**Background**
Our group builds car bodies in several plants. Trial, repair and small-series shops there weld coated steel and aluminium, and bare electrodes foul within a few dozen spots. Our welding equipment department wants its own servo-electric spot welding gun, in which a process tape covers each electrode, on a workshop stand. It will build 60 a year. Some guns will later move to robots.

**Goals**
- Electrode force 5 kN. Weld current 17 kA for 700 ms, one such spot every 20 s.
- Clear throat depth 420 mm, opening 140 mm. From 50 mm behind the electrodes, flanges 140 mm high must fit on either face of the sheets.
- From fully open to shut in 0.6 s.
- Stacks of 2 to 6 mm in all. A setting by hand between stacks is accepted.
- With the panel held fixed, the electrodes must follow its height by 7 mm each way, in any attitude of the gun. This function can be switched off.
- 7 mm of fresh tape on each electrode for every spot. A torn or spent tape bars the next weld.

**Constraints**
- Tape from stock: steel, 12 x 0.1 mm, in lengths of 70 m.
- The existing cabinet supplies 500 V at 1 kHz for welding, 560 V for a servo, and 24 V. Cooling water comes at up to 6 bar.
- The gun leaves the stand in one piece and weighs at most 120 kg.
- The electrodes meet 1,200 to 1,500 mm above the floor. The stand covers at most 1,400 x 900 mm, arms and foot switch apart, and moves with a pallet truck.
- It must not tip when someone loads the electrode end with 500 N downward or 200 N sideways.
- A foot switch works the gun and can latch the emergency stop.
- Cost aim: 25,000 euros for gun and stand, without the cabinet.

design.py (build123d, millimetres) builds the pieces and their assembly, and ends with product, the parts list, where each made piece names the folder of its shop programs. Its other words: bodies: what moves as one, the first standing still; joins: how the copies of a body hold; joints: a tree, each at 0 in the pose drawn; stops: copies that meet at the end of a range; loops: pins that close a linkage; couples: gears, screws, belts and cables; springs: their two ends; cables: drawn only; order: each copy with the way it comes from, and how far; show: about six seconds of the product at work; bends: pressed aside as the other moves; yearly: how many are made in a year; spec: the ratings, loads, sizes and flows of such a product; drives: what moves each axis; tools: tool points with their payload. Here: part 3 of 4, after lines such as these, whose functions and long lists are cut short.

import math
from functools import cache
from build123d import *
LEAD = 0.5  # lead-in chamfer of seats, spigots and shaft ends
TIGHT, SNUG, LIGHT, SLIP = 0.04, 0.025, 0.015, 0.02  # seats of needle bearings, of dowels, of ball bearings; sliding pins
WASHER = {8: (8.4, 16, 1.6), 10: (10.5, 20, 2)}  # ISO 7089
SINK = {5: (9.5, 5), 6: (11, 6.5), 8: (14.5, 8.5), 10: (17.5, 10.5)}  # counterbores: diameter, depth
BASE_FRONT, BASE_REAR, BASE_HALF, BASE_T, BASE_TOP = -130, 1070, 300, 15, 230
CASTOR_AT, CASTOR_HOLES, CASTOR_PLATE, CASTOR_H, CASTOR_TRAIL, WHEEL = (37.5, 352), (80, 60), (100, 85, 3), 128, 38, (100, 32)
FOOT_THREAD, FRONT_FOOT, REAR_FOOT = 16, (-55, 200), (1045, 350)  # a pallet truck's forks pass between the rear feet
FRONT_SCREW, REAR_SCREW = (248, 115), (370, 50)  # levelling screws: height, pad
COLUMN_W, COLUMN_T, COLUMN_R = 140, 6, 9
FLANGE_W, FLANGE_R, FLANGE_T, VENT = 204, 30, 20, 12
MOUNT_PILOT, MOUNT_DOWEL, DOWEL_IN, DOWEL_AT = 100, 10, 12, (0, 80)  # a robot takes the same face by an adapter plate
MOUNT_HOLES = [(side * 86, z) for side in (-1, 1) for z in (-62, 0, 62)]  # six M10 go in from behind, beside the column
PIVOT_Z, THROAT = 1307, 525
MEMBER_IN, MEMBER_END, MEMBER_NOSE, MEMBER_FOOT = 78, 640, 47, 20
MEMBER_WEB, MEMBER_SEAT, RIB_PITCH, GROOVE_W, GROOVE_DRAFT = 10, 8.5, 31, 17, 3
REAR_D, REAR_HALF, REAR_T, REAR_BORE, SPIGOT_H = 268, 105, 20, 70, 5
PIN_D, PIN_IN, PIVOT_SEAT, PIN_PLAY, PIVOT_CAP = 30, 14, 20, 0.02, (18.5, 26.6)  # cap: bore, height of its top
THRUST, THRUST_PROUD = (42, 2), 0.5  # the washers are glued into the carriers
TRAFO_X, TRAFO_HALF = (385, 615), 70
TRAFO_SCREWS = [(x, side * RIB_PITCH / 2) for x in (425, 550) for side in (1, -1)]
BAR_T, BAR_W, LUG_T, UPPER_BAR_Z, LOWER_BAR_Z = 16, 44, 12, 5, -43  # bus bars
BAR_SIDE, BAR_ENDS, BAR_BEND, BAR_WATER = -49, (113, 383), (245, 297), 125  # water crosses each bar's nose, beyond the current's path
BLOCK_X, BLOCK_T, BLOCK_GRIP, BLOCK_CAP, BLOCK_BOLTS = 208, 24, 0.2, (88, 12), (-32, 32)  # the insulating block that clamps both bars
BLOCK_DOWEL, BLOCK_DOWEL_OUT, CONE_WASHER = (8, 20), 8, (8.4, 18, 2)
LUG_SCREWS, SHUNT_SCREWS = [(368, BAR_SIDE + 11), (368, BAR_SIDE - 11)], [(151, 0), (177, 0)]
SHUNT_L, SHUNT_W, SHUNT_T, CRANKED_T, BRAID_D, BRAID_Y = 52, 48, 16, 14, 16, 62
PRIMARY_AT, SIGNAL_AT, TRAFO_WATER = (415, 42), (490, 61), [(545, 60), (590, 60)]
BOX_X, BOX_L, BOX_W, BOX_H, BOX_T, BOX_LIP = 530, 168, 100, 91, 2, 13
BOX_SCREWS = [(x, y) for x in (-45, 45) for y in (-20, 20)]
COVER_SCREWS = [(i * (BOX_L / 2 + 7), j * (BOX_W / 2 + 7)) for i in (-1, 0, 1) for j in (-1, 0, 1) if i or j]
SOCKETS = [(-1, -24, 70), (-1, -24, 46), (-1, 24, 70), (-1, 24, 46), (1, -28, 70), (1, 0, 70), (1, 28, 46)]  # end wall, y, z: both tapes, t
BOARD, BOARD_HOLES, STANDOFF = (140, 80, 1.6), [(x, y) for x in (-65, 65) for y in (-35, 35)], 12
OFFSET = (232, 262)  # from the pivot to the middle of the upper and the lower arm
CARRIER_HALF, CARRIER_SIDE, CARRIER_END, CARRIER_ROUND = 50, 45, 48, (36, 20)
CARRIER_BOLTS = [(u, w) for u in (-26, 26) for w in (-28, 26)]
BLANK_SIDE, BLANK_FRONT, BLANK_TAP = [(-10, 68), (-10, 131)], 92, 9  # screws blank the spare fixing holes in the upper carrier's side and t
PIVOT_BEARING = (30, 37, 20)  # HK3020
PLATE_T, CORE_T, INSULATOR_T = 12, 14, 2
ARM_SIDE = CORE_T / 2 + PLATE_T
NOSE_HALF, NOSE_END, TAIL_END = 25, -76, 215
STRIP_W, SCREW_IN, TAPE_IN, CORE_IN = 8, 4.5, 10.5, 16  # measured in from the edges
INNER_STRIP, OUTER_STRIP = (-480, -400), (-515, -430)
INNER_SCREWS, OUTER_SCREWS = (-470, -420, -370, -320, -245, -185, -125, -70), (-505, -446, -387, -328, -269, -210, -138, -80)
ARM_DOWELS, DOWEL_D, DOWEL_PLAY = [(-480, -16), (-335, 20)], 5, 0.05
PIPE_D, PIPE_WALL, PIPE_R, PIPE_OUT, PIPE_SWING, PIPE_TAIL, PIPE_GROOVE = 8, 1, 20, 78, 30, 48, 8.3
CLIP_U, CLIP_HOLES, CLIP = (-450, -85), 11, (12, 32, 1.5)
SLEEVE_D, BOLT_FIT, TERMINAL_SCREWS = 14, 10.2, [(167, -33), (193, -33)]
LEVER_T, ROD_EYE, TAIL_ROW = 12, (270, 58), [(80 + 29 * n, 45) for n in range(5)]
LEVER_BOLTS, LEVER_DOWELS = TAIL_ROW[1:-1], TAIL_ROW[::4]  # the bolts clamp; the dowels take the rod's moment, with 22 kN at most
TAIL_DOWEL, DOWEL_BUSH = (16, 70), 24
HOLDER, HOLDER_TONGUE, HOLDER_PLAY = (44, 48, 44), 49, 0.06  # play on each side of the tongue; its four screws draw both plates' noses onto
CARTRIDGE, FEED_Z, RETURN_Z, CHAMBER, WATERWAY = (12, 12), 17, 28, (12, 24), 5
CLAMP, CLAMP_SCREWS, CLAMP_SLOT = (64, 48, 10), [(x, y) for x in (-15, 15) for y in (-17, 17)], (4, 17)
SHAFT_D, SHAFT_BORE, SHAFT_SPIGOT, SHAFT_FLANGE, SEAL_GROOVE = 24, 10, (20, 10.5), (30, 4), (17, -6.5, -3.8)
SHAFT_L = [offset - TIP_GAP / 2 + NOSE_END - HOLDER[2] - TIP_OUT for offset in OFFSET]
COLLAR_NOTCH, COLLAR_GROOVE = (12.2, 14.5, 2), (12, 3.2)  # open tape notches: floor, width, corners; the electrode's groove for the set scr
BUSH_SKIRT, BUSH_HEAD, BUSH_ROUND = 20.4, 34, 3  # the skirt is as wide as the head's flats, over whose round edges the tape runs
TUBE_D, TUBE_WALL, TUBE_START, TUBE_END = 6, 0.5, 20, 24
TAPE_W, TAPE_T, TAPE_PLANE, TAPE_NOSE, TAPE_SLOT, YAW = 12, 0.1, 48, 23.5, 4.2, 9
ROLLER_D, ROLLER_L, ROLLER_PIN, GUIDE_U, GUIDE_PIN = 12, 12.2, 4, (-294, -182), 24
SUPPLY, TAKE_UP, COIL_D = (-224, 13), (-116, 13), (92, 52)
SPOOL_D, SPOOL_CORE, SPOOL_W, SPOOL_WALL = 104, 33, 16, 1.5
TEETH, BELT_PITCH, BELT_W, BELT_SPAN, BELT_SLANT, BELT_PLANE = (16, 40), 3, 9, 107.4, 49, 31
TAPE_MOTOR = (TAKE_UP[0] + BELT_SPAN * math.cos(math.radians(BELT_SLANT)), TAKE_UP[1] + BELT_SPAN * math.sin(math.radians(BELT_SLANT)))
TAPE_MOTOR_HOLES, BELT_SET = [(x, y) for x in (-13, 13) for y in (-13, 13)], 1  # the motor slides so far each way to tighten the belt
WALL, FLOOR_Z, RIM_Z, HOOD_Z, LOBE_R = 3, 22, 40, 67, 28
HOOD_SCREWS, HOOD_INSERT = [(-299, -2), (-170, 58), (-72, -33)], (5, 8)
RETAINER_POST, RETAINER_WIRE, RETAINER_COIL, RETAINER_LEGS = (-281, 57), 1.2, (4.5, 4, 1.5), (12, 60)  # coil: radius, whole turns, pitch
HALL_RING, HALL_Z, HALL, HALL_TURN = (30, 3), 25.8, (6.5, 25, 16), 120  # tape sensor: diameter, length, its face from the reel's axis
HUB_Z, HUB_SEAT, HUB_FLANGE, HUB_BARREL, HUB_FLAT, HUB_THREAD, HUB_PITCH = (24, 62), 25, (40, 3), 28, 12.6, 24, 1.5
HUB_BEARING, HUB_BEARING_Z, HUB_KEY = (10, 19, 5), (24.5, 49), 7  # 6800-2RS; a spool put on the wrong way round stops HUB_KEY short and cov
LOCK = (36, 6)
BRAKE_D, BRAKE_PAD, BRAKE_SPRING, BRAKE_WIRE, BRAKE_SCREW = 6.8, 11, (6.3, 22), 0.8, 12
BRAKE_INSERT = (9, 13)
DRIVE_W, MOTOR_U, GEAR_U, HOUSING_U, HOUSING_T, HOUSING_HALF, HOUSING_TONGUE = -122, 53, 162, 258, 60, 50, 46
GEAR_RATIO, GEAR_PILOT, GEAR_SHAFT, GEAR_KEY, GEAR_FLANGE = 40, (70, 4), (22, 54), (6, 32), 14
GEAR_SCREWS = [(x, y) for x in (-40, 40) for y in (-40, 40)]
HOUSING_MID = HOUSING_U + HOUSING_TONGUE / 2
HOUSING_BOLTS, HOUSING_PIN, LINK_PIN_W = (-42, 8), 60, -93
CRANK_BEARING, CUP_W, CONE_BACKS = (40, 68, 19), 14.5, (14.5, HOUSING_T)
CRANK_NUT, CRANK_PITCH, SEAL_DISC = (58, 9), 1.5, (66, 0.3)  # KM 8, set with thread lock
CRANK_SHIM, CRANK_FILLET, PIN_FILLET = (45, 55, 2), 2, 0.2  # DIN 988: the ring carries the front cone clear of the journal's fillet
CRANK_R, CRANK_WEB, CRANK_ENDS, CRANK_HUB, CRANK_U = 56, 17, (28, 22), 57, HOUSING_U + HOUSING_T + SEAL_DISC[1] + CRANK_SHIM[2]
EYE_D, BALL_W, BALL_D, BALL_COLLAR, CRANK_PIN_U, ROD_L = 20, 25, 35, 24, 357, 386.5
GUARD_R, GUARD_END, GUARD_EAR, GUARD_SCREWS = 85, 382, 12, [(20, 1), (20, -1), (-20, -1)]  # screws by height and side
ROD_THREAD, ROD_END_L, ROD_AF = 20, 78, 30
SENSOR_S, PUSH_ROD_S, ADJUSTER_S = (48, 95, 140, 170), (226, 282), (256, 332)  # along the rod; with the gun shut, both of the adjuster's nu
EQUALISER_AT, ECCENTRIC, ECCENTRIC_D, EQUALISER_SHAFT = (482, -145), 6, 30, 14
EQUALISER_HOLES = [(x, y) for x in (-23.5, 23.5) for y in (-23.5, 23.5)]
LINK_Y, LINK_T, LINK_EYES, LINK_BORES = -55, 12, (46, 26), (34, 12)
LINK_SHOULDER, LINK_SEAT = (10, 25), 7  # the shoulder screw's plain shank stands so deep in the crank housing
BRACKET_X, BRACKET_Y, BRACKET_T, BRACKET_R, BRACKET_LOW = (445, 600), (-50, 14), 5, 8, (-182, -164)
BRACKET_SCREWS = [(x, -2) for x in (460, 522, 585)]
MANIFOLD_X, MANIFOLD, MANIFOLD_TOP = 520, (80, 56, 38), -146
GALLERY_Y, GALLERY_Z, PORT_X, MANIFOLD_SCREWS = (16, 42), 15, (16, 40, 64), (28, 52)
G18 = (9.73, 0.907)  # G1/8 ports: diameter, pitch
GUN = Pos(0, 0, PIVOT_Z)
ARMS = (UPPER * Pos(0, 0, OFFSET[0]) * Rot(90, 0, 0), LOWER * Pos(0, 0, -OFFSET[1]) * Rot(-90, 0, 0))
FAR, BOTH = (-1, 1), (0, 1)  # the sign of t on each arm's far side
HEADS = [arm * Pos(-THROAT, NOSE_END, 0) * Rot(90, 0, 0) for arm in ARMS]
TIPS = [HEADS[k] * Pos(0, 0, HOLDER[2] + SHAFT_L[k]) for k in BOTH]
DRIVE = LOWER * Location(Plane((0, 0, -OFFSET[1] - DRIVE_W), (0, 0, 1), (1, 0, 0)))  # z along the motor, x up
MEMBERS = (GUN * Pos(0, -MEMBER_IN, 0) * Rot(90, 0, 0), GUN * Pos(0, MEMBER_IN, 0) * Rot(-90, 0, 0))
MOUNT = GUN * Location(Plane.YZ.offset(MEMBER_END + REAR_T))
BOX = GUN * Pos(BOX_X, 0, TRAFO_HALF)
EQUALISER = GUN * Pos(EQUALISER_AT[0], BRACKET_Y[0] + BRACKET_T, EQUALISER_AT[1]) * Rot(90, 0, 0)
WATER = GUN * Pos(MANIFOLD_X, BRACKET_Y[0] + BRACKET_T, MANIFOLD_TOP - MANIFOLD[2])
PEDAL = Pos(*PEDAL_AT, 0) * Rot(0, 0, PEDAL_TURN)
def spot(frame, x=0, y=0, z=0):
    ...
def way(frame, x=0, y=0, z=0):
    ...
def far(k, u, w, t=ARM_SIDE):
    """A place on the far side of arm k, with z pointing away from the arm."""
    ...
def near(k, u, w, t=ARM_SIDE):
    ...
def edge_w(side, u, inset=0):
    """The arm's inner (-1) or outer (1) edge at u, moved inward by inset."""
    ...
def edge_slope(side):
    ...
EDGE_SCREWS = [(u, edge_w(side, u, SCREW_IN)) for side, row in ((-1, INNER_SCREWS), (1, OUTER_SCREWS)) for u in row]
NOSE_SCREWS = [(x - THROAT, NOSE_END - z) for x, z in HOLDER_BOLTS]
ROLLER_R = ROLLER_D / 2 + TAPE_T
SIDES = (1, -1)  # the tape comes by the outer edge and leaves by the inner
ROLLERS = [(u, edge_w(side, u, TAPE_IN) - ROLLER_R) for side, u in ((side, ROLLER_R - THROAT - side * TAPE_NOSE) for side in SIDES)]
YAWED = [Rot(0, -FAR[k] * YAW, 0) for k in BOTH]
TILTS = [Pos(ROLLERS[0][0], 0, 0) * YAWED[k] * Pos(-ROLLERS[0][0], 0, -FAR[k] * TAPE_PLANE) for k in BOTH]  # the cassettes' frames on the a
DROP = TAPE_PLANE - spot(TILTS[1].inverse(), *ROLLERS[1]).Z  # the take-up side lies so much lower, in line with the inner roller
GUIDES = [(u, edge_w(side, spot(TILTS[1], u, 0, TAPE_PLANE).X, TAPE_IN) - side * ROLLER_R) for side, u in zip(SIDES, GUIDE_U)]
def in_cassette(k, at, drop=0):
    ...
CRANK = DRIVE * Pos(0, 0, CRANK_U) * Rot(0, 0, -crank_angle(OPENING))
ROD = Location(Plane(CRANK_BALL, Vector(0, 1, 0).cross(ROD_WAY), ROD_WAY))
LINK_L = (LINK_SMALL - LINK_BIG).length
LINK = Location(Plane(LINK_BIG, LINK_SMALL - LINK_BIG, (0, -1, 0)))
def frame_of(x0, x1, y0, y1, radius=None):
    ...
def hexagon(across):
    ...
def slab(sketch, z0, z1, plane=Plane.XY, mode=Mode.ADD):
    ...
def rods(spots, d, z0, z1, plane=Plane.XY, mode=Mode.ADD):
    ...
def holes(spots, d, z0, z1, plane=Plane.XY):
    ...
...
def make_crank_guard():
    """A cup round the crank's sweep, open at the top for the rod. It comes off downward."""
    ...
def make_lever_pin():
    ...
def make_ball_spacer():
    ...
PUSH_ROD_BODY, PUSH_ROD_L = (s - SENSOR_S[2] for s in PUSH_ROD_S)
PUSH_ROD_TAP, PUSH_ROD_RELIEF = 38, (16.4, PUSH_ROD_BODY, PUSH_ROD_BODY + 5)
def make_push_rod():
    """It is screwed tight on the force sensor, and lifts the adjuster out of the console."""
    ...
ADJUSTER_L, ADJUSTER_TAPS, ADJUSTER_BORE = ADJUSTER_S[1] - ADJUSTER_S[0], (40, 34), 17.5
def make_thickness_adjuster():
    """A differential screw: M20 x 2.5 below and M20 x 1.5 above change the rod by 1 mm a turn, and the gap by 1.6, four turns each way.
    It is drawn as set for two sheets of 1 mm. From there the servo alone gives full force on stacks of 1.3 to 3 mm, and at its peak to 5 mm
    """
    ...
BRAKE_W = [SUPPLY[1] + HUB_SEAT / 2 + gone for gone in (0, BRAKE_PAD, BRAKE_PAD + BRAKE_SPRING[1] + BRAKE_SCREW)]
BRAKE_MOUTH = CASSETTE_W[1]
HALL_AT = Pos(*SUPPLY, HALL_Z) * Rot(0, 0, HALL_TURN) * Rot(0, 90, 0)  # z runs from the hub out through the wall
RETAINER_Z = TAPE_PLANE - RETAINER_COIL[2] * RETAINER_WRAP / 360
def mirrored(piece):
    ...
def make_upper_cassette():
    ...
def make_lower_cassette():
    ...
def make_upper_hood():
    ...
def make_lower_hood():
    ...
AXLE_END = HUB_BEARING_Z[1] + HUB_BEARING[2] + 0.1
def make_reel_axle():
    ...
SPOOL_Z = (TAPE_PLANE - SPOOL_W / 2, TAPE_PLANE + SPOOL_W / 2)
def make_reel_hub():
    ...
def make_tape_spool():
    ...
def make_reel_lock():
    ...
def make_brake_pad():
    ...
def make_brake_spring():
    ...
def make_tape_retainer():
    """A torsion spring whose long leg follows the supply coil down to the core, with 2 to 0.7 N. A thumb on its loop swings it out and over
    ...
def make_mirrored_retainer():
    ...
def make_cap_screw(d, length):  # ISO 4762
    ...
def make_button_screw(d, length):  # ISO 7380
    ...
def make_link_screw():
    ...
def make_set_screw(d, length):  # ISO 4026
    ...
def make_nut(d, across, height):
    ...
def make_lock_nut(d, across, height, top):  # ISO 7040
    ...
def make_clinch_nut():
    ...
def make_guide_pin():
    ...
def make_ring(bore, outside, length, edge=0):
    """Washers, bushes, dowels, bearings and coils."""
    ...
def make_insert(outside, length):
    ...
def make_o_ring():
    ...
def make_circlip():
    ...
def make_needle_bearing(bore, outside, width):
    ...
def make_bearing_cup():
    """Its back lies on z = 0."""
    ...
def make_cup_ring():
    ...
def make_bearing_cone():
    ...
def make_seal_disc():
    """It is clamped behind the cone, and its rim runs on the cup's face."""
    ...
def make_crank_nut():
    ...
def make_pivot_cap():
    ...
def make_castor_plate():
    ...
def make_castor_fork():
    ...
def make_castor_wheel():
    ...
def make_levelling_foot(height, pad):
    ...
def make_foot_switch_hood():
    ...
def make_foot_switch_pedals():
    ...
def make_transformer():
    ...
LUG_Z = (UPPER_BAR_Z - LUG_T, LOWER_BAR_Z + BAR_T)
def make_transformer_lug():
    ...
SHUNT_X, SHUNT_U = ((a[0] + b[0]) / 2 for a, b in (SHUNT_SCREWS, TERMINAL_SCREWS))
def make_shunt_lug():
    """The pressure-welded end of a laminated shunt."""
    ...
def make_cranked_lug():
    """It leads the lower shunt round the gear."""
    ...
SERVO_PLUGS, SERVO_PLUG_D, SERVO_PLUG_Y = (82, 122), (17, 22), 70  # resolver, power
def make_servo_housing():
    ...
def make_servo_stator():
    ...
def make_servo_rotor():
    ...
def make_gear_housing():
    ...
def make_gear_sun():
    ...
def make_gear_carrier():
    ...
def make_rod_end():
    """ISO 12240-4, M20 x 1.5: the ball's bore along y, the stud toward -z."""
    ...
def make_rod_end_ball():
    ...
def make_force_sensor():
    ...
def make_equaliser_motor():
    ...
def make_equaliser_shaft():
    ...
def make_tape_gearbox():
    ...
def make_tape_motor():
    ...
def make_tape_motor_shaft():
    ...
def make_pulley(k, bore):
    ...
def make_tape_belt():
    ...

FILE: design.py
def make_process_tape(k):
    """From the supply coil along the outer edge, over the electrode, and back along the inner edge to the take-up coil."""
    plate, top = NOSE_END - HOLDER[2] - CLAMP[2], NOSE_END - HOLDER[2] - SHAFT_L[k] - BUSH_FLOOR
    head = [(HOLDER[0] / 2 - 1.8, plate, 2), (BUSH_SKIRT / 2 - BUSH_ROUND, top + BUSH_ROUND, BUSH_ROUND + TAPE_T)]
    head = [(-THROAT - side * e, w, r) for side in SIDES for e, w, r in head[::side]]

    def flat(circles, frame):  # stretches of (point, half width, normal): straight runs and the arcs between them
        station = lambda point, normal: (spot(frame, *point), way(frame, z=TAPE_W / 2), way(frame, *normal))
        runs = tangents(circles)
        stretches = [[station(point, runs[0][2]) for point in runs[0][:2]]]
        for (x, y, r), (_, on, before), (off, end, after) in zip(circles[1:], runs, runs[1:]):
            middle = (before + after).normalized()
            stretches += [[station(on, before), station(Vector(x, y) + middle * r, middle), station(off, after)], [station(off, after), station(end, after)]]
        return stretches

    def yawed(u, w, radius):
        return spot(TILTS[1].inverse(), u, w).X, w, radius

    coils = [(COIL_D[n] + TAPE_T) / 2 for n in BOTH]
    outer = flat([(*SUPPLY, -coils[0]), (*GUIDES[0], ROLLER_R), yawed(*ROLLERS[0], ROLLER_R), yawed(*head[0])], TILTS[1] * Pos(0, 0, TAPE_PLANE))[:-1]
    middle = flat([(*ROLLERS[0], ROLLER_R), *head, (*ROLLERS[1], -ROLLER_R)], Pos())[1:-1]
    inner = flat([yawed(*head[-1]), yawed(*ROLLERS[1], -ROLLER_R), (*GUIDES[1], ROLLER_R), (*TAKE_UP, coils[1])], TILTS[1] * Pos(0, 0, TAPE_PLANE - DROP))[1:]
    stretches, faces = [*outer, [outer[-1][-1], middle[0][0]], *middle, [middle[-1][-1], inner[0][0]], *inner], []  # it twists by YAW beside the holder
    corners = lambda p, h, n: [p + h * i + n * (j * TAPE_T / 2) for i, j in ((1, 1), (-1, 1), (-1, -1), (1, -1))]
    for stretch in stretches:
        rails = [Edge.make_line(*ps) if len(ps) == 2 else Edge.make_three_point_arc(*ps) for ps in zip(*(corners(*s) for s in stretch))]
        faces += [Face.make_surface_from_curves(a, b) for a, b in zip(rails, rails[1:] + rails[:1])]
    faces += [Face(Wire.make_polygon(corners(*s))) for s in (stretches[0][0], stretches[-1][-1])]
    with BuildPart() as tape:
        add(Solid(Shell(faces)).fix())
    return tape.part if k else mirrored(tape.part)


TAG_T, SENSE_TAG, WIRE_TAG, SENSE_LOOP, SENSE_SCREWS = 0.8, (6, 22), (3, 14), (9, 4.3), OUTER_SCREWS[4:6]  # terminals: barrel, length
TAGS_UNDER = {(0, INNER_SCREWS[0]): 1, (1, SENSE_SCREWS[0]): 1, (1, SENSE_SCREWS[1]): 2}  # by arm and edge screw
HOSE_NUT, TUBE_MOUTH = (8, 22), 18


def make_ring_terminal(barrel, length):
    with BuildPart() as terminal:
        rods(CENTRE, barrel / 2 + 4, 0, TAG_T)
        slab(frame_of(0, length / 2, -barrel / 3, barrel / 3), 0, TAG_T)
        rods([(0, barrel / 2 + 0.1)], barrel, length / 2 - 1, length, Plane.YZ)
        holes(CENTRE, 3.2, 0, TAG_T)
    return terminal.part


def make_sense_clip():
    with BuildPart() as clip:
        slab(frame_of(-4, 4, -SENSE_LOOP[0], 4, 1), 0, TAG_T)
        rods([(-SENSE_LOOP[0], SENSE_LOOP[1])], 2 * SENSE_LOOP[1], -4, 4, Plane.YZ)
        holes([(-SENSE_LOOP[0], SENSE_LOOP[1])], 2 * (SENSE_LOOP[1] - TAG_T), -4, 4, Plane.YZ)
        holes(CENTRE, 3.2, 0, TAG_T)
    return clip.part


def make_hose_tail():
    with BuildPart() as tail:
        slab(hexagon(14), 0, 5)
        turned([(0, -7), (G18[0] / 2 - 0.6, -7), (G18[0] / 2, -6.4), (G18[0] / 2, 0), (6, 0), (6, HOSE_NUT[1]), (0, HOSE_NUT[1])])
        slab(hexagon(16), *HOSE_NUT)
        holes(CENTRE, 6, -7, HOSE_NUT[1])
    return tail.part


def make_hose_coupling():
    with BuildPart() as coupling:
        turned([(PIPE_D / 2 + 0.03, -12), (6, -12), (6, HOSE_NUT[1]), (0, HOSE_NUT[1]), (0, 0), (PIPE_D / 2 + 0.03, 0)])
        slab(hexagon(16), *HOSE_NUT)
        holes(CENTRE, 6, 0, HOSE_NUT[1])
    return coupling.part


def make_tube_fitting():
    with BuildPart() as fitting:
        slab(hexagon(13), 0, 6)
        turned([(0, -6), (G18[0] / 2 - 0.6, -6), (G18[0] / 2, -5.4), (G18[0] / 2, 0), (6.4, 0), (6.4, TUBE_MOUTH), (0, TUBE_MOUTH)])
        holes(CENTRE, 6, -6, TUBE_MOUTH)
    return fitting.part


@cache
def make_panel_socket():
    with BuildPart() as socket:  # M12 circular, IEC 61076-2-101
        slab(hexagon(18), 0, 4)
        rods(CENTRE, 16, -10, 0)
        rods(CENTRE, 12, 4, 14)
    return socket.part


@cache
def make_plug(bore, d, length):
    """A keyed cable plug; its socket enters 10 deep."""
    with BuildPart() as plug:
        turned([(0, 0), (bore / 2, 0), (bore / 2, -10), (d / 2, -10), (d / 2, 4), (0.44 * d, 5), (0.44 * d, 0.7 * length), (0.28 * d, length), (0, length)])
    return plug.part


ELBOW = (7.5, 24)  # an angled plug's outlet: its height above the socket, its length


def make_angled_plug():
    """Its lead leaves along y, clear of the drive levers."""
    with BuildPart() as plug:
        rods(CENTRE, 15, -10, 2 * ELBOW[0])
        holes(CENTRE, 12, -10, 0)
        rods([(0, ELBOW[0])], 12, 0, -ELBOW[1], ALONG_Y)
    return plug.part


FLIP = Rot(180, 0, 0)
CARRIERS = [ARMS[k] * Pos(0, -OFFSET[k], 0) for k in BOTH]
PIVOT = GUN * Rot(90, 0, 0)
CASTORS = [Pos(CASTOR_AT[0], side * CASTOR_AT[1], BASE_TOP - BASE_T) for side in (-1, 1)]
WHEELS = [castor * Pos(CASTOR_TRAIL, 0, WHEEL[0] / 2 - CASTOR_H) * Rot(90, 0, 0) for castor in CASTORS]
REELS = [in_cassette(k, reel, drop) for k in BOTH for reel, drop in ((SUPPLY, 0), (TAKE_UP, DROP))]
SUPPLIES, TAKE_UPS, TAPE_MOTORS = REELS[::2], REELS[1::2], [in_cassette(k, TAPE_MOTOR, DROP) * Pos(0, 0, ARM_SIDE) for k in BOTH]
MOTOR_PULLEYS, HUB_PULLEYS = [place * Pos(0, 0, BELT_PLANE - ARM_SIDE) for place in TAPE_MOTORS], [place * Pos(0, 0, BELT_PLANE) for place in TAKE_UPS]
NOSE_ROLLERS = [ARMS[k] * Pos(*at) * YAWED[k] for k in BOTH for at in ROLLERS]
GUIDE_ROLLERS = [in_cassette(k, at, drop) * Pos(0, 0, TAPE_PLANE) for k in BOTH for at, drop in zip(GUIDES, (0, DROP))]
BRAKES = [ARMS[k] * TILTS[k] * Pos(SUPPLY[0], 0, FAR[k] * BELT_PLANE) * Rot(-90, 0, 0) for k in BOTH]  # z toward the outer edge
HALLS = [ARMS[k] * TILTS[k] * Pos(0, 0, (FAR[k] - 1) * HALL_Z) * HALL_AT for k in BOTH]
RETAINERS = [ARMS[k] * TILTS[k] * Pos(*RETAINER_POST, FAR[k] * RETAINER_Z) for k in BOTH]
BLANKS = [CARRIERS[0] * Pos(*at, CARRIER_SIDE) for at in BLANK_SIDE] + [CARRIERS[1] * Pos(-CARRIER_HALF, BLANK_FRONT, 0) * Rot(0, -90, 0)]
CLIPS = [place for k in BOTH for place in (near(k, CLIP_U[0], 0), near(k, CLIP_U[1], 0), far(k, CLIP_U[0], 0))]
PIPE_ENDS = [ARMS[k] * Pos(0, 0, out * PIPE_T) * Pos(*pipe_points(out)[-1]) * Rot(0, 90 - out * PIPE_SWING, 0) for k in BOTH for out in (1, -1)]
BRANCHES = [WATER * Pos(x, y, 0) * FLIP for y in GALLERY_Y for x in PORT_X]
MAINS = [WATER * Pos(MANIFOLD[0], y, GALLERY_Z) * Rot(0, 90, 0) for y in GALLERY_Y]
TRAFO_PORTS = [GUN * Pos(x, y, -TRAFO_HALF) * FLIP for x, y in TRAFO_WATER]
BAR_PORTS = [GUN * Pos(BAR_WATER, side * BAR_W / 2, z + BAR_T / 2) * Rot(-90 * side, 0, 0) for z in (UPPER_BAR_Z, LOWER_BAR_Z) for side in (-1, 1)]
BAR_BACKS = [GUN * Pos(0, 0, UPPER_BAR_Z + BAR_T), GUN * Pos(0, 0, LOWER_BAR_Z) * FLIP]  # the bars' outer faces
BAR_CAPS = [back * Pos(BLOCK_X, 0, 0) for back in BAR_BACKS]
PANEL = [BOX * Pos(end * BOX_L / 2, y, z) * Rot(0, 90 * end, 0) for end, y, z in SOCKETS]
PANEL_PLUGS = [socket * Pos(0, 0, 14) for socket in PANEL]
ELBOWS = [PANEL_PLUGS[0] * Rot(0, 0, 180), PANEL_PLUGS[2]]
SERVO_SOCKETS = [DRIVE * Pos(-26, -SERVO_PLUG_Y, u) * Rot(0, -90, 0) for u in SERVO_PLUGS]
PRIMARY = GUN * Pos(*PRIMARY_AT, -TRAFO_HALF - 14) * FLIP
SIGNAL = GUN * Pos(*SIGNAL_AT, TRAFO_HALF + 12)
LEVER_PINS = [near(0, *ROD_EYE, LEVER_OUT) * FLIP, near(1, HOUSING_MID, HOUSING_PIN, LEVER_OUT) * FLIP]
TAIL_BOLTS = [(k, at) for k in BOTH for at in LEVER_BOLTS] + [(1, (HOUSING_MID, w)) for w in HOUSING_BOLTS]
SHUNT_LUGS = [GUN * Pos(SHUNT_X, 0, UPPER_BAR_Z + BAR_T), ARMS[0] * Pos(SHUNT_U, TERMINAL_W, 0) * Rot(90, 0, 0), GUN * Pos(SHUNT_X, 0, LOWER_BAR_Z) * FLIP]
CURRENT_JOINTS = [[GUN * Pos(x, y, z) * turn for z, turn in ((UPPER_BAR_Z + BAR_T, Pos()), (LOWER_BAR_Z, FLIP)) for x, y in LUG_SCREWS],
                  [place * Pos(x - SHUNT_X, y, SHUNT_T) for place in SHUNT_LUGS for x, y in SHUNT_SCREWS], [far(k, u, w, ARM_SIDE + CRANKED_T) for k in BOTH for u, w in TERMINAL_SCREWS]]
CONES = [DRIVE * Pos(0, 0, HOUSING_U + z) * turn for z, turn in zip(CUP_BACKS, (FLIP, Pos()))]
FLOOR_PLUGS = [Pos(x, y, d / 2) * Rot(0, -90, 0) for x, y, d in ((860, 440, 44), (900, 530, 28), (940, 490, 22), (960, 570, 15), (640, 625, 28), (680, 585, 28), (760, 680, 20))]
SENSE_CLIP, SENSE = (near(1, u, edge_w(1, u, SCREW_IN)) * Rot(0, 0, turn) for u, turn in zip(SENSE_SCREWS, (0, 190)))
CLIP_SCREWS = [place * Pos(0, side * CLIP_HOLES, CLIP[2]) for place in CLIPS for side in (-1, 1)]
PICK_UPS = [near(0, *EDGE_SCREWS[0]), CLIP_SCREWS[6] * Rot(0, 0, -20), SENSE * Pos(0, 0, TAG_T) * Rot(0, 0, -40)]

if __name__ == "__main__":
    assembly = Compound(children=[
        Pos(0, 0, BASE_TOP - BASE_T) * make_base_plate(),  # Base plate-1
        *[Pos(0, y, 0) * Rot(90, 0, 0) * piece for piece in [make_column_side()] for y in (COLUMN_T - COLUMN_W / 2, COLUMN_W / 2)],  # Column side
        Pos() * make_column_front(),  # Column front-1
        Pos() * make_column_back(),  # Column back-1
        MOUNT * make_column_flange(),  # Column flange-1
        *[place * piece for piece in [make_castor_plate()] for place in CASTORS],  # Castor plate
        *[place * piece for piece in [make_castor_fork()] for place in CASTORS],  # Castor fork
        *[place * piece for piece in [make_castor_wheel()] for place in WHEELS],  # Castor wheel
        *[Pos(x, y, BASE_TOP) * make_button_screw(8, 30) for x, y in CASTOR_SCREWS],  # Castor screw
        *[Pos(x, y, BASE_TOP - BASE_T - CASTOR_PLATE[2]) * FLIP * make_lock_nut(8, 13, 6.8, 9.2) for x, y in CASTOR_SCREWS],  # Castor nut
        *[Pos(x, y, 0) * make_levelling_foot(*FRONT_SCREW) for x, y in FEET[:2]],  # Front foot
        *[Pos(x, y, 0) * make_levelling_foot(*REAR_SCREW) for x, y in FEET[2:]],  # Rear foot
        *[Pos(x, y, BASE_TOP - BASE_T) * FLIP * make_nut(FOOT_THREAD, 24, 8) for x, y in FEET],  # Foot nut
        PEDAL * make_foot_switch_hood(),  # Foot switch hood-1
        PEDAL * make_foot_switch_pedals(),  # Foot switch pedals-1
        MOUNT * make_rear_plate(),  # Rear plate-1
        MOUNT * Pos(*DOWEL_AT, -DOWEL_IN) * make_ring(0, MOUNT_DOWEL, 2 * DOWEL_IN, 1),  # Flange dowel-1
        *[MOUNT * Pos(x, y, FLANGE_T) * make_ring(*WASHER[10]) for x, y in MOUNT_HOLES],  # Flange washer
        *[MOUNT * Pos(x, y, FLANGE_T + WASHER[10][2]) * make_cap_screw(10, 40) for x, y in MOUNT_HOLES],  # Flange screw
        *[place * piece for piece in [make_side_member()] for place in MEMBERS],  # Side member
        *[MOUNT * Pos(x, y, -REAR_T - MEMBER_FOOT) * FLIP * make_cap_screw(8, 35) for x, y in FOOT_SCREWS],  # Member screw

        *[place * Pos(x, y, MEMBER_SEAT) * make_cap_screw(8, 25) for place in MEMBERS for x, y in TRAFO_SCREWS],  # Transformer screw
        PIVOT * make_pivot_pin(),  # Pivot pin-1
        *[place * Pos(0, 0, PIVOT_SEAT) * make_button_screw(10, 25) for place in MEMBERS],  # Pivot screw
        *[place * make_pivot_cap() for place in MEMBERS],  # Pivot cap
        *[place * FLIP * make_pivot_spacer() for place in MEMBERS],  # Pivot spacer
        *[PIVOT * turn * Pos(0, 0, z) * make_ring(PIN_D + 0.1, *THRUST) for z in THRUST_Z for turn in (Pos(), FLIP)],  # Thrust washer
        *[PIVOT * turn * Pos(0, 0, z - 0.3) * FLIP * make_needle_bearing(*PIVOT_BEARING) for z in THRUST_Z for turn in (Pos(), FLIP)],  # Pivot bearing
        GUN * make_transformer(),  # Transformer-1
        *[GUN * Pos(0, 0, z) * make_transformer_lug() for z in LUG_Z],  # Transformer lug
        *[GUN * Pos(0, 0, z) * make_bus_bar() for z in (UPPER_BAR_Z, LOWER_BAR_Z)],  # Bus bar
        *[place * make_ring(*CONE_WASHER) for places in CURRENT_JOINTS for place in places],  # Cone washer
        *[place * Pos(0, 0, CONE_WASHER[2]) * make_cap_screw(8, 30) for place in CURRENT_JOINTS[0]],  # Lug screw
        GUN * Location(Plane.YZ.offset(BLOCK_X)) * make_bar_block(),  # Bar block-1
        *[place * Pos(BLOCK_X, 0, BLOCK_DOWEL_OUT - BLOCK_DOWEL[1]) * make_ring(0, *BLOCK_DOWEL, 0.8) for place in MEMBERS],  # Block dowel
        *[place * make_bar_cap() for place in BAR_CAPS],  # Bar cap
        *[place * Pos(0, y, BLOCK_CAP[1]) * make_ring(*WASHER[8]) for place in BAR_CAPS for y in BLOCK_BOLTS],  # Block washer
        *[BAR_CAPS[0] * Pos(0, y, BLOCK_CAP[1] + WASHER[8][2]) * make_cap_screw(8, 100) for y in BLOCK_BOLTS],  # Block bolt
        *[BAR_CAPS[1] * Pos(0, y, BLOCK_CAP[1] + WASHER[8][2]) * make_nut(8, 13, 6.8) for y in BLOCK_BOLTS],  # Block nut
        *[place * make_shunt_lug() for place in SHUNT_LUGS],  # Shunt lug
        GUN * make_cranked_lug(),  # Cranked lug-1
        *[place * Pos(0, 0, CONE_WASHER[2]) * make_cap_screw(8, 30) for place in CURRENT_JOINTS[1]],  # Shunt screw
        ARMS[0] * make_shunt_terminal(),  # Shunt terminal-1
        *[place * Pos(0, 0, CONE_WASHER[2]) * make_cap_screw(8, 30) for place in CURRENT_JOINTS[2]],  # Terminal screw
        BOX * make_control_box(),  # Control box-1
        *[BOX * Pos(0, y, 0) * Rot(90, 0, 0) * make_box_side() for y in (-TRAY_HALF, BOX_W / 2)],  # Box side
        BOX * Pos(0, 0, BOX_H) * make_box_rim(),  # Box rim-1
        BOX * Pos(0, 0, BOX_H + BOX_T) * make_box_gasket(),  # Box gasket-1
        BOX * Pos(0, 0, COVER_Z) * make_box_cover(),  # Box cover-1
        *[BOX * Pos(x, y, BOX_T) * make_cap_screw(5, 10) for x, y in BOX_SCREWS],  # Box screw
        *[BOX * Pos(x, y, COVER_Z + BOX_T) * make_button_screw(3, 8) for x, y in COVER_SCREWS],  # Cover screw
        *[BOX * Pos(x, y, BOX_H) * FLIP * make_clinch_nut() for x, y in COVER_SCREWS],  # Cover nut
        *[BOX * Pos(x, y, 0) * make_ring(3, 4.2, STANDOFF) for x, y in BOARD_HOLES],  # Standoff
        BOX * Pos(0, 0, STANDOFF) * make_gun_board(),  # Gun board-1
        *[BOX * Pos(x, y, STANDOFF + BOARD[2]) * make_button_screw(3, 8) for x, y in BOARD_HOLES],  # Board screw
        *[place * make_panel_socket() for place in PANEL[:2]],  # Tape socket
        PANEL[2] * make_panel_socket(),  # Coil socket-1
        PANEL[3] * make_panel_socket(),  # Force socket-1
        PANEL[4] * make_panel_socket(),  # Voltage socket-1
        PANEL[5] * make_panel_socket(),  # Panel socket-1
        PANEL[6] * make_panel_socket(),  # Equaliser socket-1
        *[place * Pos(0, 0, -BOX_T) * FLIP * make_nut(16, 19, 2.8) for place in PANEL],  # Socket nut
        ELBOWS[0] * make_angled_plug(),  # Angled tape plug-1
        PANEL_PLUGS[1] * make_plug(12, 15, 30),  # Tape plug-1
        ELBOWS[1] * make_angled_plug(),  # Angled coil plug-1
        SIGNAL * make_plug(12, 15, 30),  # Coil plug-1
        PANEL_PLUGS[3] * make_plug(12, 15, 30),  # Force plug-1
        PANEL_PLUGS[4] * make_plug(12, 15, 30),  # Voltage plug-1
        PANEL_PLUGS[5] * make_plug(12, 15, 30),  # Signal plug-1
        PANEL_PLUGS[6] * make_plug(12, 15, 30),  # Equaliser plug-1
        SERVO_SOCKETS[1] * make_plug(SERVO_PLUG_D[1], 27, 50),  # Servo plug-1
        *[place * make_plug(SERVO_PLUG_D[0], 22, 50) for place in (SERVO_SOCKETS[0], FLOOR_PLUGS[2])],  # Resolver plug
        PRIMARY * make_plug(34, 44, 70),  # Primary plug-1
        FLOOR_PLUGS[0] * make_plug(34, 44, 70),  # Primary plug-2
        FLOOR_PLUGS[1] * make_plug(20, 28, 60),  # Cabinet plug-1
        FLOOR_PLUGS[3] * make_plug(12, 15, 30),  # Signal plug-2
        FLOOR_PLUGS[6] * make_plug(16, 20, 50),  # Pedal plug-1
        *[place * make_plug(14, 28, 50) for place in FLOOR_PLUGS[4:6]],  # Water coupling
        GUN * make_equaliser_bracket(),  # Equaliser bracket-1
        *[GUN * Pos(x, y, -TRAFO_HALF - BRACKET_T) * FLIP * make_cap_screw(6, 16) for x, y in BRACKET_SCREWS],  # Bracket screw
        *[WATER * Pos(x, -BRACKET_T, MANIFOLD_SCREW_Z) * Rot(90, 0, 0) * make_cap_screw(6, 16) for x in MANIFOLD_SCREWS],  # Manifold screw
        WATER * make_water_manifold(),  # Water manifold-1
        *[place * piece for piece in [make_hose_tail()] for place in BRANCHES[:5] + MAINS + TRAFO_PORTS[1:]],  # Hose tail
        *[place * piece for piece in [make_tube_fitting()] for place in BAR_PORTS + [TRAFO_PORTS[0], BRANCHES[5]]],  # Tube fitting
        EQUALISER * make_equaliser_motor(),  # Equaliser motor-1
        EQUALISER * make_equaliser_shaft(),  # Equaliser shaft-1
        *[EQUALISER * Pos(x, y, BRACKET_T) * make_button_screw(5, 16) for x, y in EQUALISER_HOLES],  # Equaliser screw
        EQUALISER * Pos(0, -ECCENTRIC, 0) * Rot(0, 0, -90) * make_eccentric(),  # Eccentric-1
        EQUALISER * Pos(0, 0, ECCENTRIC_Z[2]) * make_ring(5.5, 28, 2),  # Eccentric washer-1
        EQUALISER * Pos(0, 0, ECCENTRIC_Z[2] + 2) * make_cap_screw(5, 12),  # Eccentric screw-1
        LINK * make_equaliser_link(),  # Equaliser link-1
        LINK * make_ring(ECCENTRIC_D + 0.02, LINK_BORES[0], LINK_T, LEAD),  # Eccentric bush-1
        LINK * Pos(LINK_L, 0, 0) * make_ring(10.03, LINK_BORES[1], LINK_T, 0.3),  # Link bush-1
        near(1, HOUSING_MID, LINK_PIN_W, HOUSING_HALF - LINK_SEAT) * make_link_screw(),  # Link screw-1
        CARRIERS[0] * make_upper_carrier(),  # Upper carrier-1
        CARRIERS[1] * make_lower_carrier(),  # Lower carrier-1
        *[near(k, u, w, CARRIER_SIDE - SINK[10][1]) * make_cap_screw(10, 75) for k in BOTH for u, w in CARRIER_BOLTS],  # Carrier screw
        *[place * make_button_screw(5, 6) for place in BLANKS],  # Blanking screw
        *[ARMS[k] * Pos(0, 0, side * FAR[k] * (ARM_SIDE + INSULATOR_T / 2)) * piece for piece in [make_carrier_insulator()] for k in BOTH for side in (-1, 1)],  # Carrier insulator
        *[ARMS[k] * Pos(0, 0, side * FAR[k] * (ARM_SIDE + INSULATOR_T / 2)) * piece for piece in [make_tail_insulator()] for k in BOTH for side in (-1, 1)],  # Tail insulator
        *[ARMS[k] * Pos(u, w, 0) * piece for piece in [make_insulating_sleeve()] for k in BOTH for u, w in CARRIER_BOLTS + LEVER_BOLTS],  # Insulating sleeve
        *[arm * Pos(u, w, 0) * piece for piece in [make_dowel_bush()] for arm in ARMS for u, w in LEVER_DOWELS],  # Dowel bush
        *[arm * Pos(u, w, -TAIL_DOWEL[1] / 2) * make_ring(0, *TAIL_DOWEL, 1) for arm in ARMS for u, w in LEVER_DOWELS],  # Tail dowel
        ARMS[0] * make_upper_near_plate(),  # Upper near plate-1
        ARMS[0] * make_upper_far_plate(),  # Upper far plate-1
        ARMS[1] * make_lower_near_plate(),  # Lower near plate-1
        ARMS[1] * make_lower_far_plate(),  # Lower far plate-1
        *[arm * piece for piece in [make_arm_core()] for arm in ARMS],  # Arm core
        *[arm * Location((INNER_STRIP[0], edge_w(-1, INNER_STRIP[0], SCREW_IN)), math.degrees(edge_slope(-1))) * make_inner_cover_strip() for arm in ARMS],  # Inner cover strip
        *[arm * Location((OUTER_STRIP[0], edge_w(1, OUTER_STRIP[0], SCREW_IN)), math.degrees(edge_slope(1))) * make_outer_cover_strip() for arm in ARMS],  # Outer cover strip
        *[near(k, u, w, ARM_SIDE + TAG_T * TAGS_UNDER.get((k, u), 0)) * make_button_screw(3, 35) for k in BOTH for u, w in EDGE_SCREWS],  # Edge screw
        SENSE * make_ring_terminal(*SENSE_TAG),  # Sense terminal-1
        *[place * make_ring_terminal(*WIRE_TAG) for place in PICK_UPS],  # Pick-up terminal
        SENSE_CLIP * make_sense_clip(),  # Sense clip-1
        *[arm * Pos(u, w, -18) * make_ring(0, DOWEL_D, 36, LEAD) for arm in ARMS for u, w in ARM_DOWELS],  # Arm dowel
        *[place * Pos(0, 0, -18) * make_ring(0, ROLLER_PIN, 36, 0.4) for place in NOSE_ROLLERS],  # Roller pin
        *[place * make_guide_roller() for place in NOSE_ROLLERS + GUIDE_ROLLERS],  # Guide roller
        *[place * Pos(0, 0, ROLLER_HALF + 0.2) * make_guide_pin() for place in GUIDE_ROLLERS],  # Guide pin
        *[arm * Pos(0, 0, PIPE_T) * make_left_water_pipe() for arm in ARMS],  # Left water pipe
        *[arm * Pos(0, 0, -PIPE_T) * make_right_water_pipe() for arm in ARMS],  # Right water pipe
        *[place * make_hose_coupling() for place in PIPE_ENDS],  # Hose coupling
        *[place * make_pipe_clip() for place in CLIPS],  # Pipe clip
        *[place * Pos(0, 0, TAG_T * (n == 6)) * make_button_screw(3, 8) for n, place in enumerate(CLIP_SCREWS)],  # Clip screw
        *[head * piece for piece in [make_electrode_holder()] for head in HEADS],  # Electrode holder
        *[far(k, u, w, ARM_SIDE - SINK[6][1]) * make_cap_screw(6, 30) for k in BOTH for u, w in NOSE_SCREWS],  # Holder screw
        *[head * Pos(0, side * PIPE_T, 0) * make_ring(PIPE_D, *CARTRIDGE, LEAD) for head in HEADS for side in (1, -1)],  # Pipe cartridge
        *[head * Pos(0, side * HOLDER[1] / 2, z) * Rot(-90 * side, 0, 0) * make_set_screw(6, 5) for head in HEADS for side, z in ((1, FEED_Z), (-1, RETURN_Z))],  # Water plug
        HEADS[0] * Pos(0, 0, TUBE_START) * make_upper_inner_tube(),  # Upper inner tube-1
        HEADS[1] * Pos(0, 0, TUBE_START) * make_lower_inner_tube(),  # Lower inner tube-1
        HEADS[0] * Pos(0, 0, HOLDER[2]) * make_upper_shaft(),  # Upper shaft-1
        HEADS[1] * Pos(0, 0, HOLDER[2]) * make_lower_shaft(),  # Lower shaft-1
        *[head * Pos(0, 0, HOLDER[2] + sum(SEAL_GROOVE[1:]) / 2) * make_o_ring() for head in HEADS],  # Shaft seal
        *[head * Pos(0, 0, HOLDER[2] + 0.2) * make_clamp_plate() for head in HEADS],  # Clamp plate
        *[head * Pos(x, y, HOLDER[2] + 0.2 + CLAMP[2]) * make_button_screw(5, 20) for head in HEADS for x, y in CLAMP_SCREWS],  # Clamp screw
        *[tip * make_electrode() for tip in TIPS],  # Electrode
        *[tip * make_tape_collar() for tip in TIPS],  # Tape collar
        *[tip * Pos(0, COLLAR_GROOVE[0] / 2 + 10, COLLAR_MID) * Rot(-90, 0, 0) * make_set_screw(3, 10) for tip in TIPS],  # Collar screw
        *[tip * make_elastomer_spring() for tip in TIPS],  # Elastomer spring
        *[tip * make_guide_bush() for tip in TIPS],  # Guide bush
        *[ARMS[0] * Pos(0, 0, side * FAR[0] * (LEVER_IN + LEVER_T / 2)) * make_drive_lever() for side in (-1, 1)],  # Drive lever
        *[ARMS[1] * Pos(0, 0, side * FAR[1] * (LEVER_IN + LEVER_T / 2)) * make_drive_cheek() for side in (-1, 1)],  # Drive cheek
        *[place(k, *at, LEVER_OUT) * make_ring(*WASHER[10]) for place in (near, far) for k, at in TAIL_BOLTS],  # Tail washer
        *[near(k, *at, LEVER_OUT + WASHER[10][2]) * make_cap_screw(10, 80) for k, at in TAIL_BOLTS],  # Tail bolt
        *[far(k, *at, LEVER_OUT + WASHER[10][2]) * make_nut(10, 16, 8.4) for k, at in TAIL_BOLTS],  # Tail nut
        *[place * make_lever_pin() for place in LEVER_PINS],  # Lever pin
        *[place * make_circlip() for place in [pin * Pos(0, 0, LEVER_PIN_CLIP) for pin in LEVER_PINS] + [CRANK * Pos(CRANK_R, 0, CRANK_PIN_CLIP)]],  # Circlip
        *[place(0, *ROD_EYE, BALL_W / 2) * make_ball_spacer() for place in (near, far)],  # Ball spacer
        DRIVE * Pos(0, 0, HOUSING_U) * make_crank_housing(),  # Crank housing-1
        *[place * make_bearing_cup() for place in CONES],  # Crank bearing
        *[place * make_bearing_cone() for place in CONES],  # Crank bearing cone
        *[place * make_cup_ring() for place in CONES],  # Cup ring
        CONES[1] * Pos(0, 0, CRANK_BEARING[2]) * make_seal_disc(),  # Seal disc-1
        CRANK * Pos(0, 0, -CRANK_SHIM[2]) * make_ring(*CRANK_SHIM),  # Crank shim-1
        DRIVE * Pos(0, 0, HOUSING_U + CONE_BACKS[0] - CRANK_NUT[1]) * make_crank_nut(),  # Crank nut-1
        DRIVE * make_servo_housing(),  # Servo housing-1
        DRIVE * make_servo_stator(),  # Servo stator-1
        DRIVE * make_servo_rotor(),  # Servo rotor-1
        DRIVE * Pos(0, 0, MOTOR_U - 19.8) * make_ring(18, 56, 19.8),  # Servo brake-1
        DRIVE * Pos(0, 0, MOTOR_U - 41) * make_ring(16, 37, 15),  # Servo resolver-1
        DRIVE * make_gear_housing(),  # Gear housing-1
        DRIVE * make_gear_sun(),  # Gear sun-1
        CRANK * Pos(0, 0, -CRANK_U) * make_gear_carrier(),  # Gear carrier-1
        *[DRIVE * Pos(x, y, HOUSING_U - GEAR_FLANGE) * FLIP * make_cap_screw(8, 30) for x, y in GEAR_SCREWS],  # Gear screw
        CRANK * make_crank(),  # Crank-1
        DRIVE * Pos(0, 0, HOUSING_U) * make_crank_guard(),  # Crank guard-1
        *[DRIVE * Pos(x, side * (HOUSING_HALF + WALL), HOUSING_U + GUARD_SCREW_Z) * Rot(-90 * side, 0, 0) * make_button_screw(5, 12) for x, side in GUARD_SCREWS],  # Guard screw
        *[place * make_rod_end() for place in (ROD * FLIP * Rot(0, 0, 90), ROD * Pos(0, 0, ROD_L))],  # Rod end
        *[place * make_rod_end_ball() for place in (CRANK * Pos(CRANK_R, 0, CRANK_PIN_U - CRANK_U), ARMS[0] * Pos(*ROD_EYE, 0))],  # Rod end ball
        ROD * make_force_sensor(),  # Force sensor-1
        ROD * Pos(0, 0, SENSOR_S[2]) * make_push_rod(),  # Push rod-1
        ROD * Pos(0, 0, ADJUSTER_S[0]) * make_thickness_adjuster(),  # Thickness adjuster-1
        *[ROD * Pos(0, 0, s) * make_nut(ROD_THREAD, ROD_AF, 10) for s in (SENSOR_S[0] - 10, ADJUSTER_S[1])],  # Rod end nut
        ROD * Pos(0, 0, ADJUSTER_S[0] - 10) * make_nut(ROD_THREAD, ROD_AF, 10),  # Adjuster nut-1
        ARMS[0] * TILTS[0] * make_upper_cassette(),  # Upper cassette-1
        ARMS[1] * TILTS[1] * make_lower_cassette(),  # Lower cassette-1
        ARMS[0] * TILTS[0] * make_upper_hood(),  # Upper hood-1
        ARMS[1] * TILTS[1] * make_lower_hood(),  # Lower hood-1
        *[in_cassette(k, at) * Pos(0, 0, HOOD_Z) * make_button_screw(4, 10) for k in BOTH for at in HOOD_SCREWS],  # Hood screw
        *[in_cassette(k, at) * Pos(0, 0, HOOD_Z - WALL) * make_insert(*HOOD_INSERT) for k in BOTH for at in HOOD_SCREWS],  # Hood insert
        *[place * make_tape_gearbox() for place in TAPE_MOTORS],  # Tape gearbox
        *[place * make_tape_motor() for place in TAPE_MOTORS],  # Tape motor
        *[place * make_tape_motor_shaft() for place in TAPE_MOTORS],  # Tape motor shaft
        *[place * Pos(x, y, WALL) * make_ring(3.2, 9, 0.8) for place in TAPE_MOTORS for x, y in TAPE_MOTOR_HOLES],  # Tape motor washer
        *[place * Pos(x, y, WALL + 0.8) * make_button_screw(3, 8) for place in TAPE_MOTORS for x, y in TAPE_MOTOR_HOLES],  # Tape motor screw
        *[place * make_pulley(0, 6 + SLIP) for place in MOTOR_PULLEYS],  # Motor pulley
        *[place * make_pulley(1, HUB_SEAT + SLIP) for place in HUB_PULLEYS],  # Hub pulley
        *[place * Pos(r + 3, 0, 0) * Rot(0, 90, 0) * make_set_screw(3, 3) for k in BOTH for place, r in ((MOTOR_PULLEYS[k], 2.5), (HUB_PULLEYS[k], HUB_SEAT / 2))],  # Pulley screw
        *[MOTOR_PULLEYS[k] * Rot(0, 0, 180 + FAR[k] * BELT_SLANT) * make_tape_belt() for k in BOTH],  # Tape belt
        *[reel * make_reel_axle() for reel in REELS],  # Reel axle
        *[reel * Pos(0, 0, AXLE_END) * make_ring(6.4, 12, 1.6) for reel in REELS],  # Axle washer
        *[reel * Pos(0, 0, AXLE_END + 1.6) * make_button_screw(6, 50) for reel in SUPPLIES],  # Supply axle screw
        *[reel * Pos(0, 0, AXLE_END + 1.6) * make_button_screw(6, 60) for reel in TAKE_UPS],  # Take-up axle screw
        *[reel * Pos(0, 0, z) * make_ring(HUB_BEARING[0], 12.9, HUB_BEARING[2]) for reel in REELS for z in HUB_BEARING_Z],  # Hub bearing inner
        *[reel * Pos(0, 0, z) * make_ring(13, *HUB_BEARING[1:], 0.3) for reel in REELS for z in HUB_BEARING_Z],  # Hub bearing outer
        *[reel * piece for piece in [make_reel_hub()] for reel in REELS],  # Reel hub
        *[reel * piece for piece in [make_tape_spool()] for reel in REELS],  # Tape spool
        *[reel * Pos(0, 0, SPOOL_Z[1]) * make_reel_lock() for reel in REELS],  # Reel lock
        *[reel * Pos(0, 0, TAPE_PLANE - TAPE_W / 2) * make_ring(SPOOL_CORE, COIL_D[0], TAPE_W) for reel in SUPPLIES],  # Fresh coil
        *[reel * Pos(0, 0, TAPE_PLANE - TAPE_W / 2) * make_ring(SPOOL_CORE, COIL_D[1], TAPE_W) for reel in TAKE_UPS],  # Used coil
        ARMS[0] * make_process_tape(0),  # Upper tape-1
        ARMS[1] * make_process_tape(1),  # Lower tape-1
        *[brake * Pos(0, 0, BRAKE_MOUTH) * make_insert(*BRAKE_INSERT) for brake in BRAKES],  # Brake insert
        *[brake * Pos(0, 0, BRAKE_W[0]) * make_brake_pad() for brake in BRAKES],  # Brake pad
        *[brake * Pos(0, 0, BRAKE_W[1]) * make_brake_spring() for brake in BRAKES],  # Brake spring
        *[brake * Pos(0, 0, BRAKE_W[2]) * make_set_screw(8, BRAKE_SCREW) for brake in BRAKES],  # Brake screw
        RETAINERS[1] * make_tape_retainer(),  # Tape retainer-1
        RETAINERS[0] * make_mirrored_retainer(),  # Mirrored retainer-1
        *[reel * Pos(0, 0, HALL_Z - HALL_RING[1] / 2) * make_ring(HUB_SEAT + 0.05, *HALL_RING) for reel in SUPPLIES],  # Pole ring
        *[place * Pos(0, 0, HALL[2]) * make_ring(0, *HALL[:2], 0.3) for place in HALLS],  # Tape sensor
    ])


def xyz(point):
    return [round(c, 3) + 0.0 for c in point]


def copies(name, *numbers):
    return [f"{name}-{n}" for n in numbers or [1]]


def first(count, name):
    return copies(name, *range(1, count + 1))


def of_arm(k, name, count=1):
    return copies(name, *range(k * count + 1, (k + 1) * count + 1))


def ones(*names):
    return [f"{name}-1" for name in names]


def put(what, x=0, y=0, z=0, frame=Pos()):
    """A step of assembly: the copies come from so far off in that frame."""
    move = way(frame, x, y, z)
    return {"put": what, "from": xyz(move.normalized()), "travel": round(move.length)} if move.length else {"put": what}


def group(name, steps, x=0, y=0, z=0, frame=Pos()):
    return [{"group": name, "steps": steps}, put([f"@{name}"], x, y, z, frame)]


def hinge(name, on, moves, frame, **more):
    return {"name": name, "type": "hinge", "on": on, "moves": moves, "at": xyz(frame.position), "axis": xyz(way(frame, z=1)), **more}


def made(material, finish, *names, **more):
    return {name: {"folder": name.lower().replace(" ", "_"), "material": material, "finish": finish, **more} for name in names}


def bought(what, material, finish, grams, *threads, **more):
    return {"bought": what, "material": material, "finish": finish, "grams": grams, **({"threads": list(threads)} if threads else {}), **more}


def thread(male, d, start, end, pitch=None):
    return {"male": male, "d": d, "pitch": pitch or {3: 0.5, 5: 0.8, 6: 1, 8: 1.25, 16: 2, 20: 2.5}[d], "from": list(start), "to": list(end)}


def tapped(d, spots, z0, z1, pitch=None):
    return [thread(False, d, (x, y, z0), (x, y, z1), pitch) for x, y in spots]


GREEN, TAN, GREY, RED, BLACK = "#35615c paint", "#b9a58e aluminium", "#d2cec6 paint", "#c23a3f plastic", "black paint"
SIDE, ARM = ("Upper", "Lower"), ("upper arm", "lower arm")
SERVO = "brushless servo gearmotor 560 V, 3.2 N m, 3000 rpm, with 24 V holding brake, multi-turn absolute resolver (4096 turns) and 40:1 planetary gearbox"
EQUALISER_MOTOR = "servo gearmotor 24 V 60 W, 12 N m, 45 rpm, with drive electronics, encoder and holding brake"
TAPE_DRIVE = "self-locking worm gear motor 24 V 10 W, 1 N m, 30 rpm, with encoder and terminal cap"
TRANSFORMER = "water-cooled 1 kHz welding transformer-rectifier 500 V, 44:1, 77 kVA, with current coil and thermal switches"
CASTOR, FOOT_SWITCH = "swivel castor with nylon wheel 100 x 32, plate 100 x 85, 150 kg", "hooded safety foot switch with three pedals, 24 V 1 A, two channels each; trodden right down, a pedal latches the emergency stop"
ROD_END = "maintenance-free rod end ISO 12240-4, PTFE lined, male M20 x 1.5, bore 20, 42 kN"
TAPER_ROLLER = "taper roller bearing 32008, 40 x 68 x 19"
# Each kind of lead has a coding of its own, so no plug goes into a wrong socket.
CODINGS = {"Tape": "A-coded, 8 poles, 30 V 2 A", "Coil": "B-coded, 5 poles, 60 V 4 A", "Force": "D-coded, 4 poles, 60 V 4 A", "Voltage": "C-coded, 3 poles, 60 V 4 A",
           "Panel": "Y-coded, 30 V, 4 poles of 6 A and 4 of 0.5 A", "Equaliser": "L-coded, 5 poles, 63 V 12 A"}

PLUG_KINDS = {"Angled tape plug": "Tape", "Tape plug": "Tape", "Angled coil plug": "Coil", "Force plug": "Force", "Voltage plug": "Voltage", "Signal plug": "Panel", "Equaliser plug": "Equaliser", "Coil plug": "Coil"}
# Screws and nuts of the flange, drive, pivot, carriers and tails are class 10.9 and 10. Those without a lock nut get medium thread lock, the water plugs thread sealant.
STANDARD = {
    "ISO4762 M5x10": ["Box screw"], "ISO4762 M5x12": ["Eccentric screw"], "ISO4762 M6x16": ["Bracket screw", "Manifold screw"], "ISO4762 M6x30": ["Holder screw"],
    "ISO7380 M8x30": ["Castor screw"], "ISO7040 M8": ["Castor nut"], "ISO4762 M8x25": ["Transformer screw"], "ISO4762 M8x30": ["Lug screw", "Shunt screw", "Terminal screw", "Gear screw"], "ISO4762 M8x35": ["Member screw"],
    "ISO4762 M8x100": ["Block bolt"], "ISO4032 M8": ["Block nut"], "ISO7089 M8": ["Block washer"], "ISO2338 8x20": ["Block dowel"], "ISO7089 M10": ["Flange washer", "Tail washer"],
    "ISO4762 M10x40": ["Flange screw"], "ISO4762 M10x75": ["Carrier screw"], "ISO4762 M10x80": ["Tail bolt"],
    "ISO7380 M3x8": ["Board screw", "Cover screw", "Clip screw", "Tape motor screw"], "ISO7380 M3x35": ["Edge screw"], "ISO7380 M5x16": ["Equaliser screw"], "ISO7380 M5x20": ["Clamp screw"],
    "ISO7380 M5x12": ["Guard screw"], "ISO7380 M6x50": ["Supply axle screw"], "ISO7380 M6x60": ["Take-up axle screw"], "ISO7380 M5x6": ["Blanking screw"], "ISO7380 M10x25": ["Pivot screw"],
    "ISO4026 M3x3": ["Pulley screw"], "ISO4026 M3x10": ["Collar screw"], "ISO4026 M8x12": ["Brake screw"], "ISO7380 M4x10": ["Hood screw"], "INSERT M4x8": ["Hood insert"],
    "STANDOFF M3x12": ["Standoff"], "INSERT M8x13": ["Brake insert"], "CLINCH M3": ["Cover nut"],
    "ISO4032 M10": ["Tail nut"], "ISO4035 M16": ["Foot nut"], "ISO4035 M20": ["Adjuster nut"], "ISO4035 M20x1.5": ["Rod end nut"], "ISO7089 M6": ["Axle washer"],
    "ISO2338 4x36": ["Roller pin"], "ISO2338 5x36": ["Arm dowel"], "ISO2338 10x24": ["Flange dowel"], "ORING 17x2": ["Shaft seal"], "BEARING 6800": ["Hub bearing inner", "Hub bearing outer"],
}
PIECES = {
    **made("mild steel S235", GREEN, "Base plate", "Column side", "Column front", "Column back", "Column flange"),
    **made("mild steel S235", "zinc steel", "Equaliser bracket"),
    **made("aluminium A356", GREY, "Side member"),
    **made("aluminium 6061-T6", "aluminium", "Rear plate", "Reel hub"),
    **made("aluminium 6061-T6", "black anodised aluminium", "Pivot spacer"),
    **made("aluminium 6061-T6", "aluminium", "Reel lock", threads=tapped(HUB_THREAD, CENTRE, 0, LOCK[1], HUB_PITCH)),
    **made("aluminium 5052-H32", GREY, "Control box", "Box side", "Box rim", "Box cover"),
    **made("foam", "black rubber", "Box gasket"),  # closed-cell EPDM
    **made("aluminium 7075-T6", "#d2cabd anodised aluminium", "Upper carrier", "Lower carrier", "Crank housing", "Equaliser link"),
    **made("aluminium 7075-T6", TAN, "Upper near plate", "Upper far plate", "Lower near plate", "Lower far plate", "Arm core"),  # a conversion coat, which conducts
    **made("aluminium 7075-T6", "#b9a58e anodised aluminium", "Drive lever", "Drive cheek"),
    **made("case-hardening steel 16MnCr5", "steel", "Pivot pin"),
    **made("alloy steel 42CrMo4", "steel", "Crank", threads=[thread(True, CRANK_BEARING[0], (0, 0, -CRANK_HUB), (0, 0, CRANK_RELIEF[1]), CRANK_PITCH)]),
    **made("alloy steel 42CrMo4", "steel", "Lever pin", "Eccentric"),
    **made("alloy steel 42CrMo4", "steel", "Thickness adjuster", threads=tapped(ROD_THREAD, CENTRE, 0, ADJUSTER_TAPS[0]) + tapped(ROD_THREAD, CENTRE, ADJUSTER_L, ADJUSTER_L - ADJUSTER_TAPS[1], 1.5)),
    **made("alloy steel 42CrMo4", "steel", "Push rod", threads=[*tapped(ROD_THREAD, CENTRE, 0, PUSH_ROD_TAP), thread(True, ROD_THREAD, (0, 0, PUSH_ROD_L), (0, 0, PUSH_ROD_RELIEF[2]))]),
    **made("stainless steel 303", "stainless steel", "Ball spacer", "Reel axle", "Guide bush"),
    **made("stainless steel 304", "stainless steel", "Pipe clip"),
    **made("copper", "#9c6b55 copper", "Bus bar", "Shunt terminal", "Upper shaft", "Lower shaft", "Electrode", "Upper inner tube", "Lower inner tube", "Left water pipe", "Right water pipe"),
    **made("brass C360", "#b5a281 brass", "Electrode holder", "Clamp plate", "Tape collar", "Water manifold"),
    **made("phenolic laminate", "#6b4a2e plastic", "Carrier insulator", "Tail insulator", "Insulating sleeve", "Dowel bush", "Bar block", "Bar cap", "Brake pad"),
    **made("acetal (POM)", "#d9cfbd plastic", "Inner cover strip", "Outer cover strip", "Guide roller"),
    **made("TPU", "#7a3b2e rubber", "Elastomer spring"),
    **made("spring steel", "steel", "Brake spring"),
    **made("spring steel", "steel", "Tape retainer", "Mirrored retainer", flexible=True),
    **made("PA12", RED, "Upper cassette", "Lower cassette", "Upper hood", "Lower hood"),
    **made("PA12", "black plastic", "Tape spool"),
    **made("PA12", "#aaa69e plastic", "Crank guard"),
    **made("FR4", "green", "Gun board"),
    **{name: {"bought": size, **({"finish": "zinc steel"} if " M" in size else {})} for size, names in STANDARD.items() for name in names},
    "Water plug": {"bought": "ISO4026 M6x5", "material": "stainless steel 316", "finish": "stainless steel"},
    "Castor plate": bought(CASTOR, "steel", "zinc steel", 280),
    "Castor fork": bought(CASTOR, "steel", "zinc steel", 330),
    "Castor wheel": bought(CASTOR, "PA6", "#e6dfcd plastic", 150),
    **{name: bought(f"levelling screw M16 x {height}, pad {pad}", "steel", "#77746c steel", grams, thread(True, FOOT_THREAD, (0, 0, 34), (0, 0, height)))
       for name, (height, pad), grams in (("Front foot", FRONT_SCREW, 1100), ("Rear foot", REAR_SCREW, 780))},
    "Foot switch hood": bought(FOOT_SWITCH, "aluminium", "#c23a3f paint", 2600),
    "Foot switch pedals": bought(FOOT_SWITCH, "aluminium", "#3a3634 paint", 2200),
    "Thrust washer": bought("hardened shim ring DIN 988 30 x 42 x 2", "steel", "steel", 10.5),
    "Pivot cap": bought("soft push-in cover cap for an 18.5 counterbore", "TPE", "#d2cec6 rubber", 0.4),
    "Tail dowel": bought("hardened dowel pin 16 m6 x 70, steel, ISO 8734", "steel", "ground steel", 110),
    "Cone washer": bought("conical spring washer DIN 6796 for M8, 8.4 x 18 x 2, tightened flat", "spring steel", "zinc steel", 3.1),
    "Pivot bearing": bought("drawn cup needle bearing HK3020, 30 x 37 x 20", "bearing steel 100Cr6", "bright steel", 39),
    "Crank bearing": bought(TAPER_ROLLER, "bearing steel 100Cr6", "ground steel", 89),
    "Crank bearing cone": bought(TAPER_ROLLER, "bearing steel 100Cr6", "ground steel", 181),
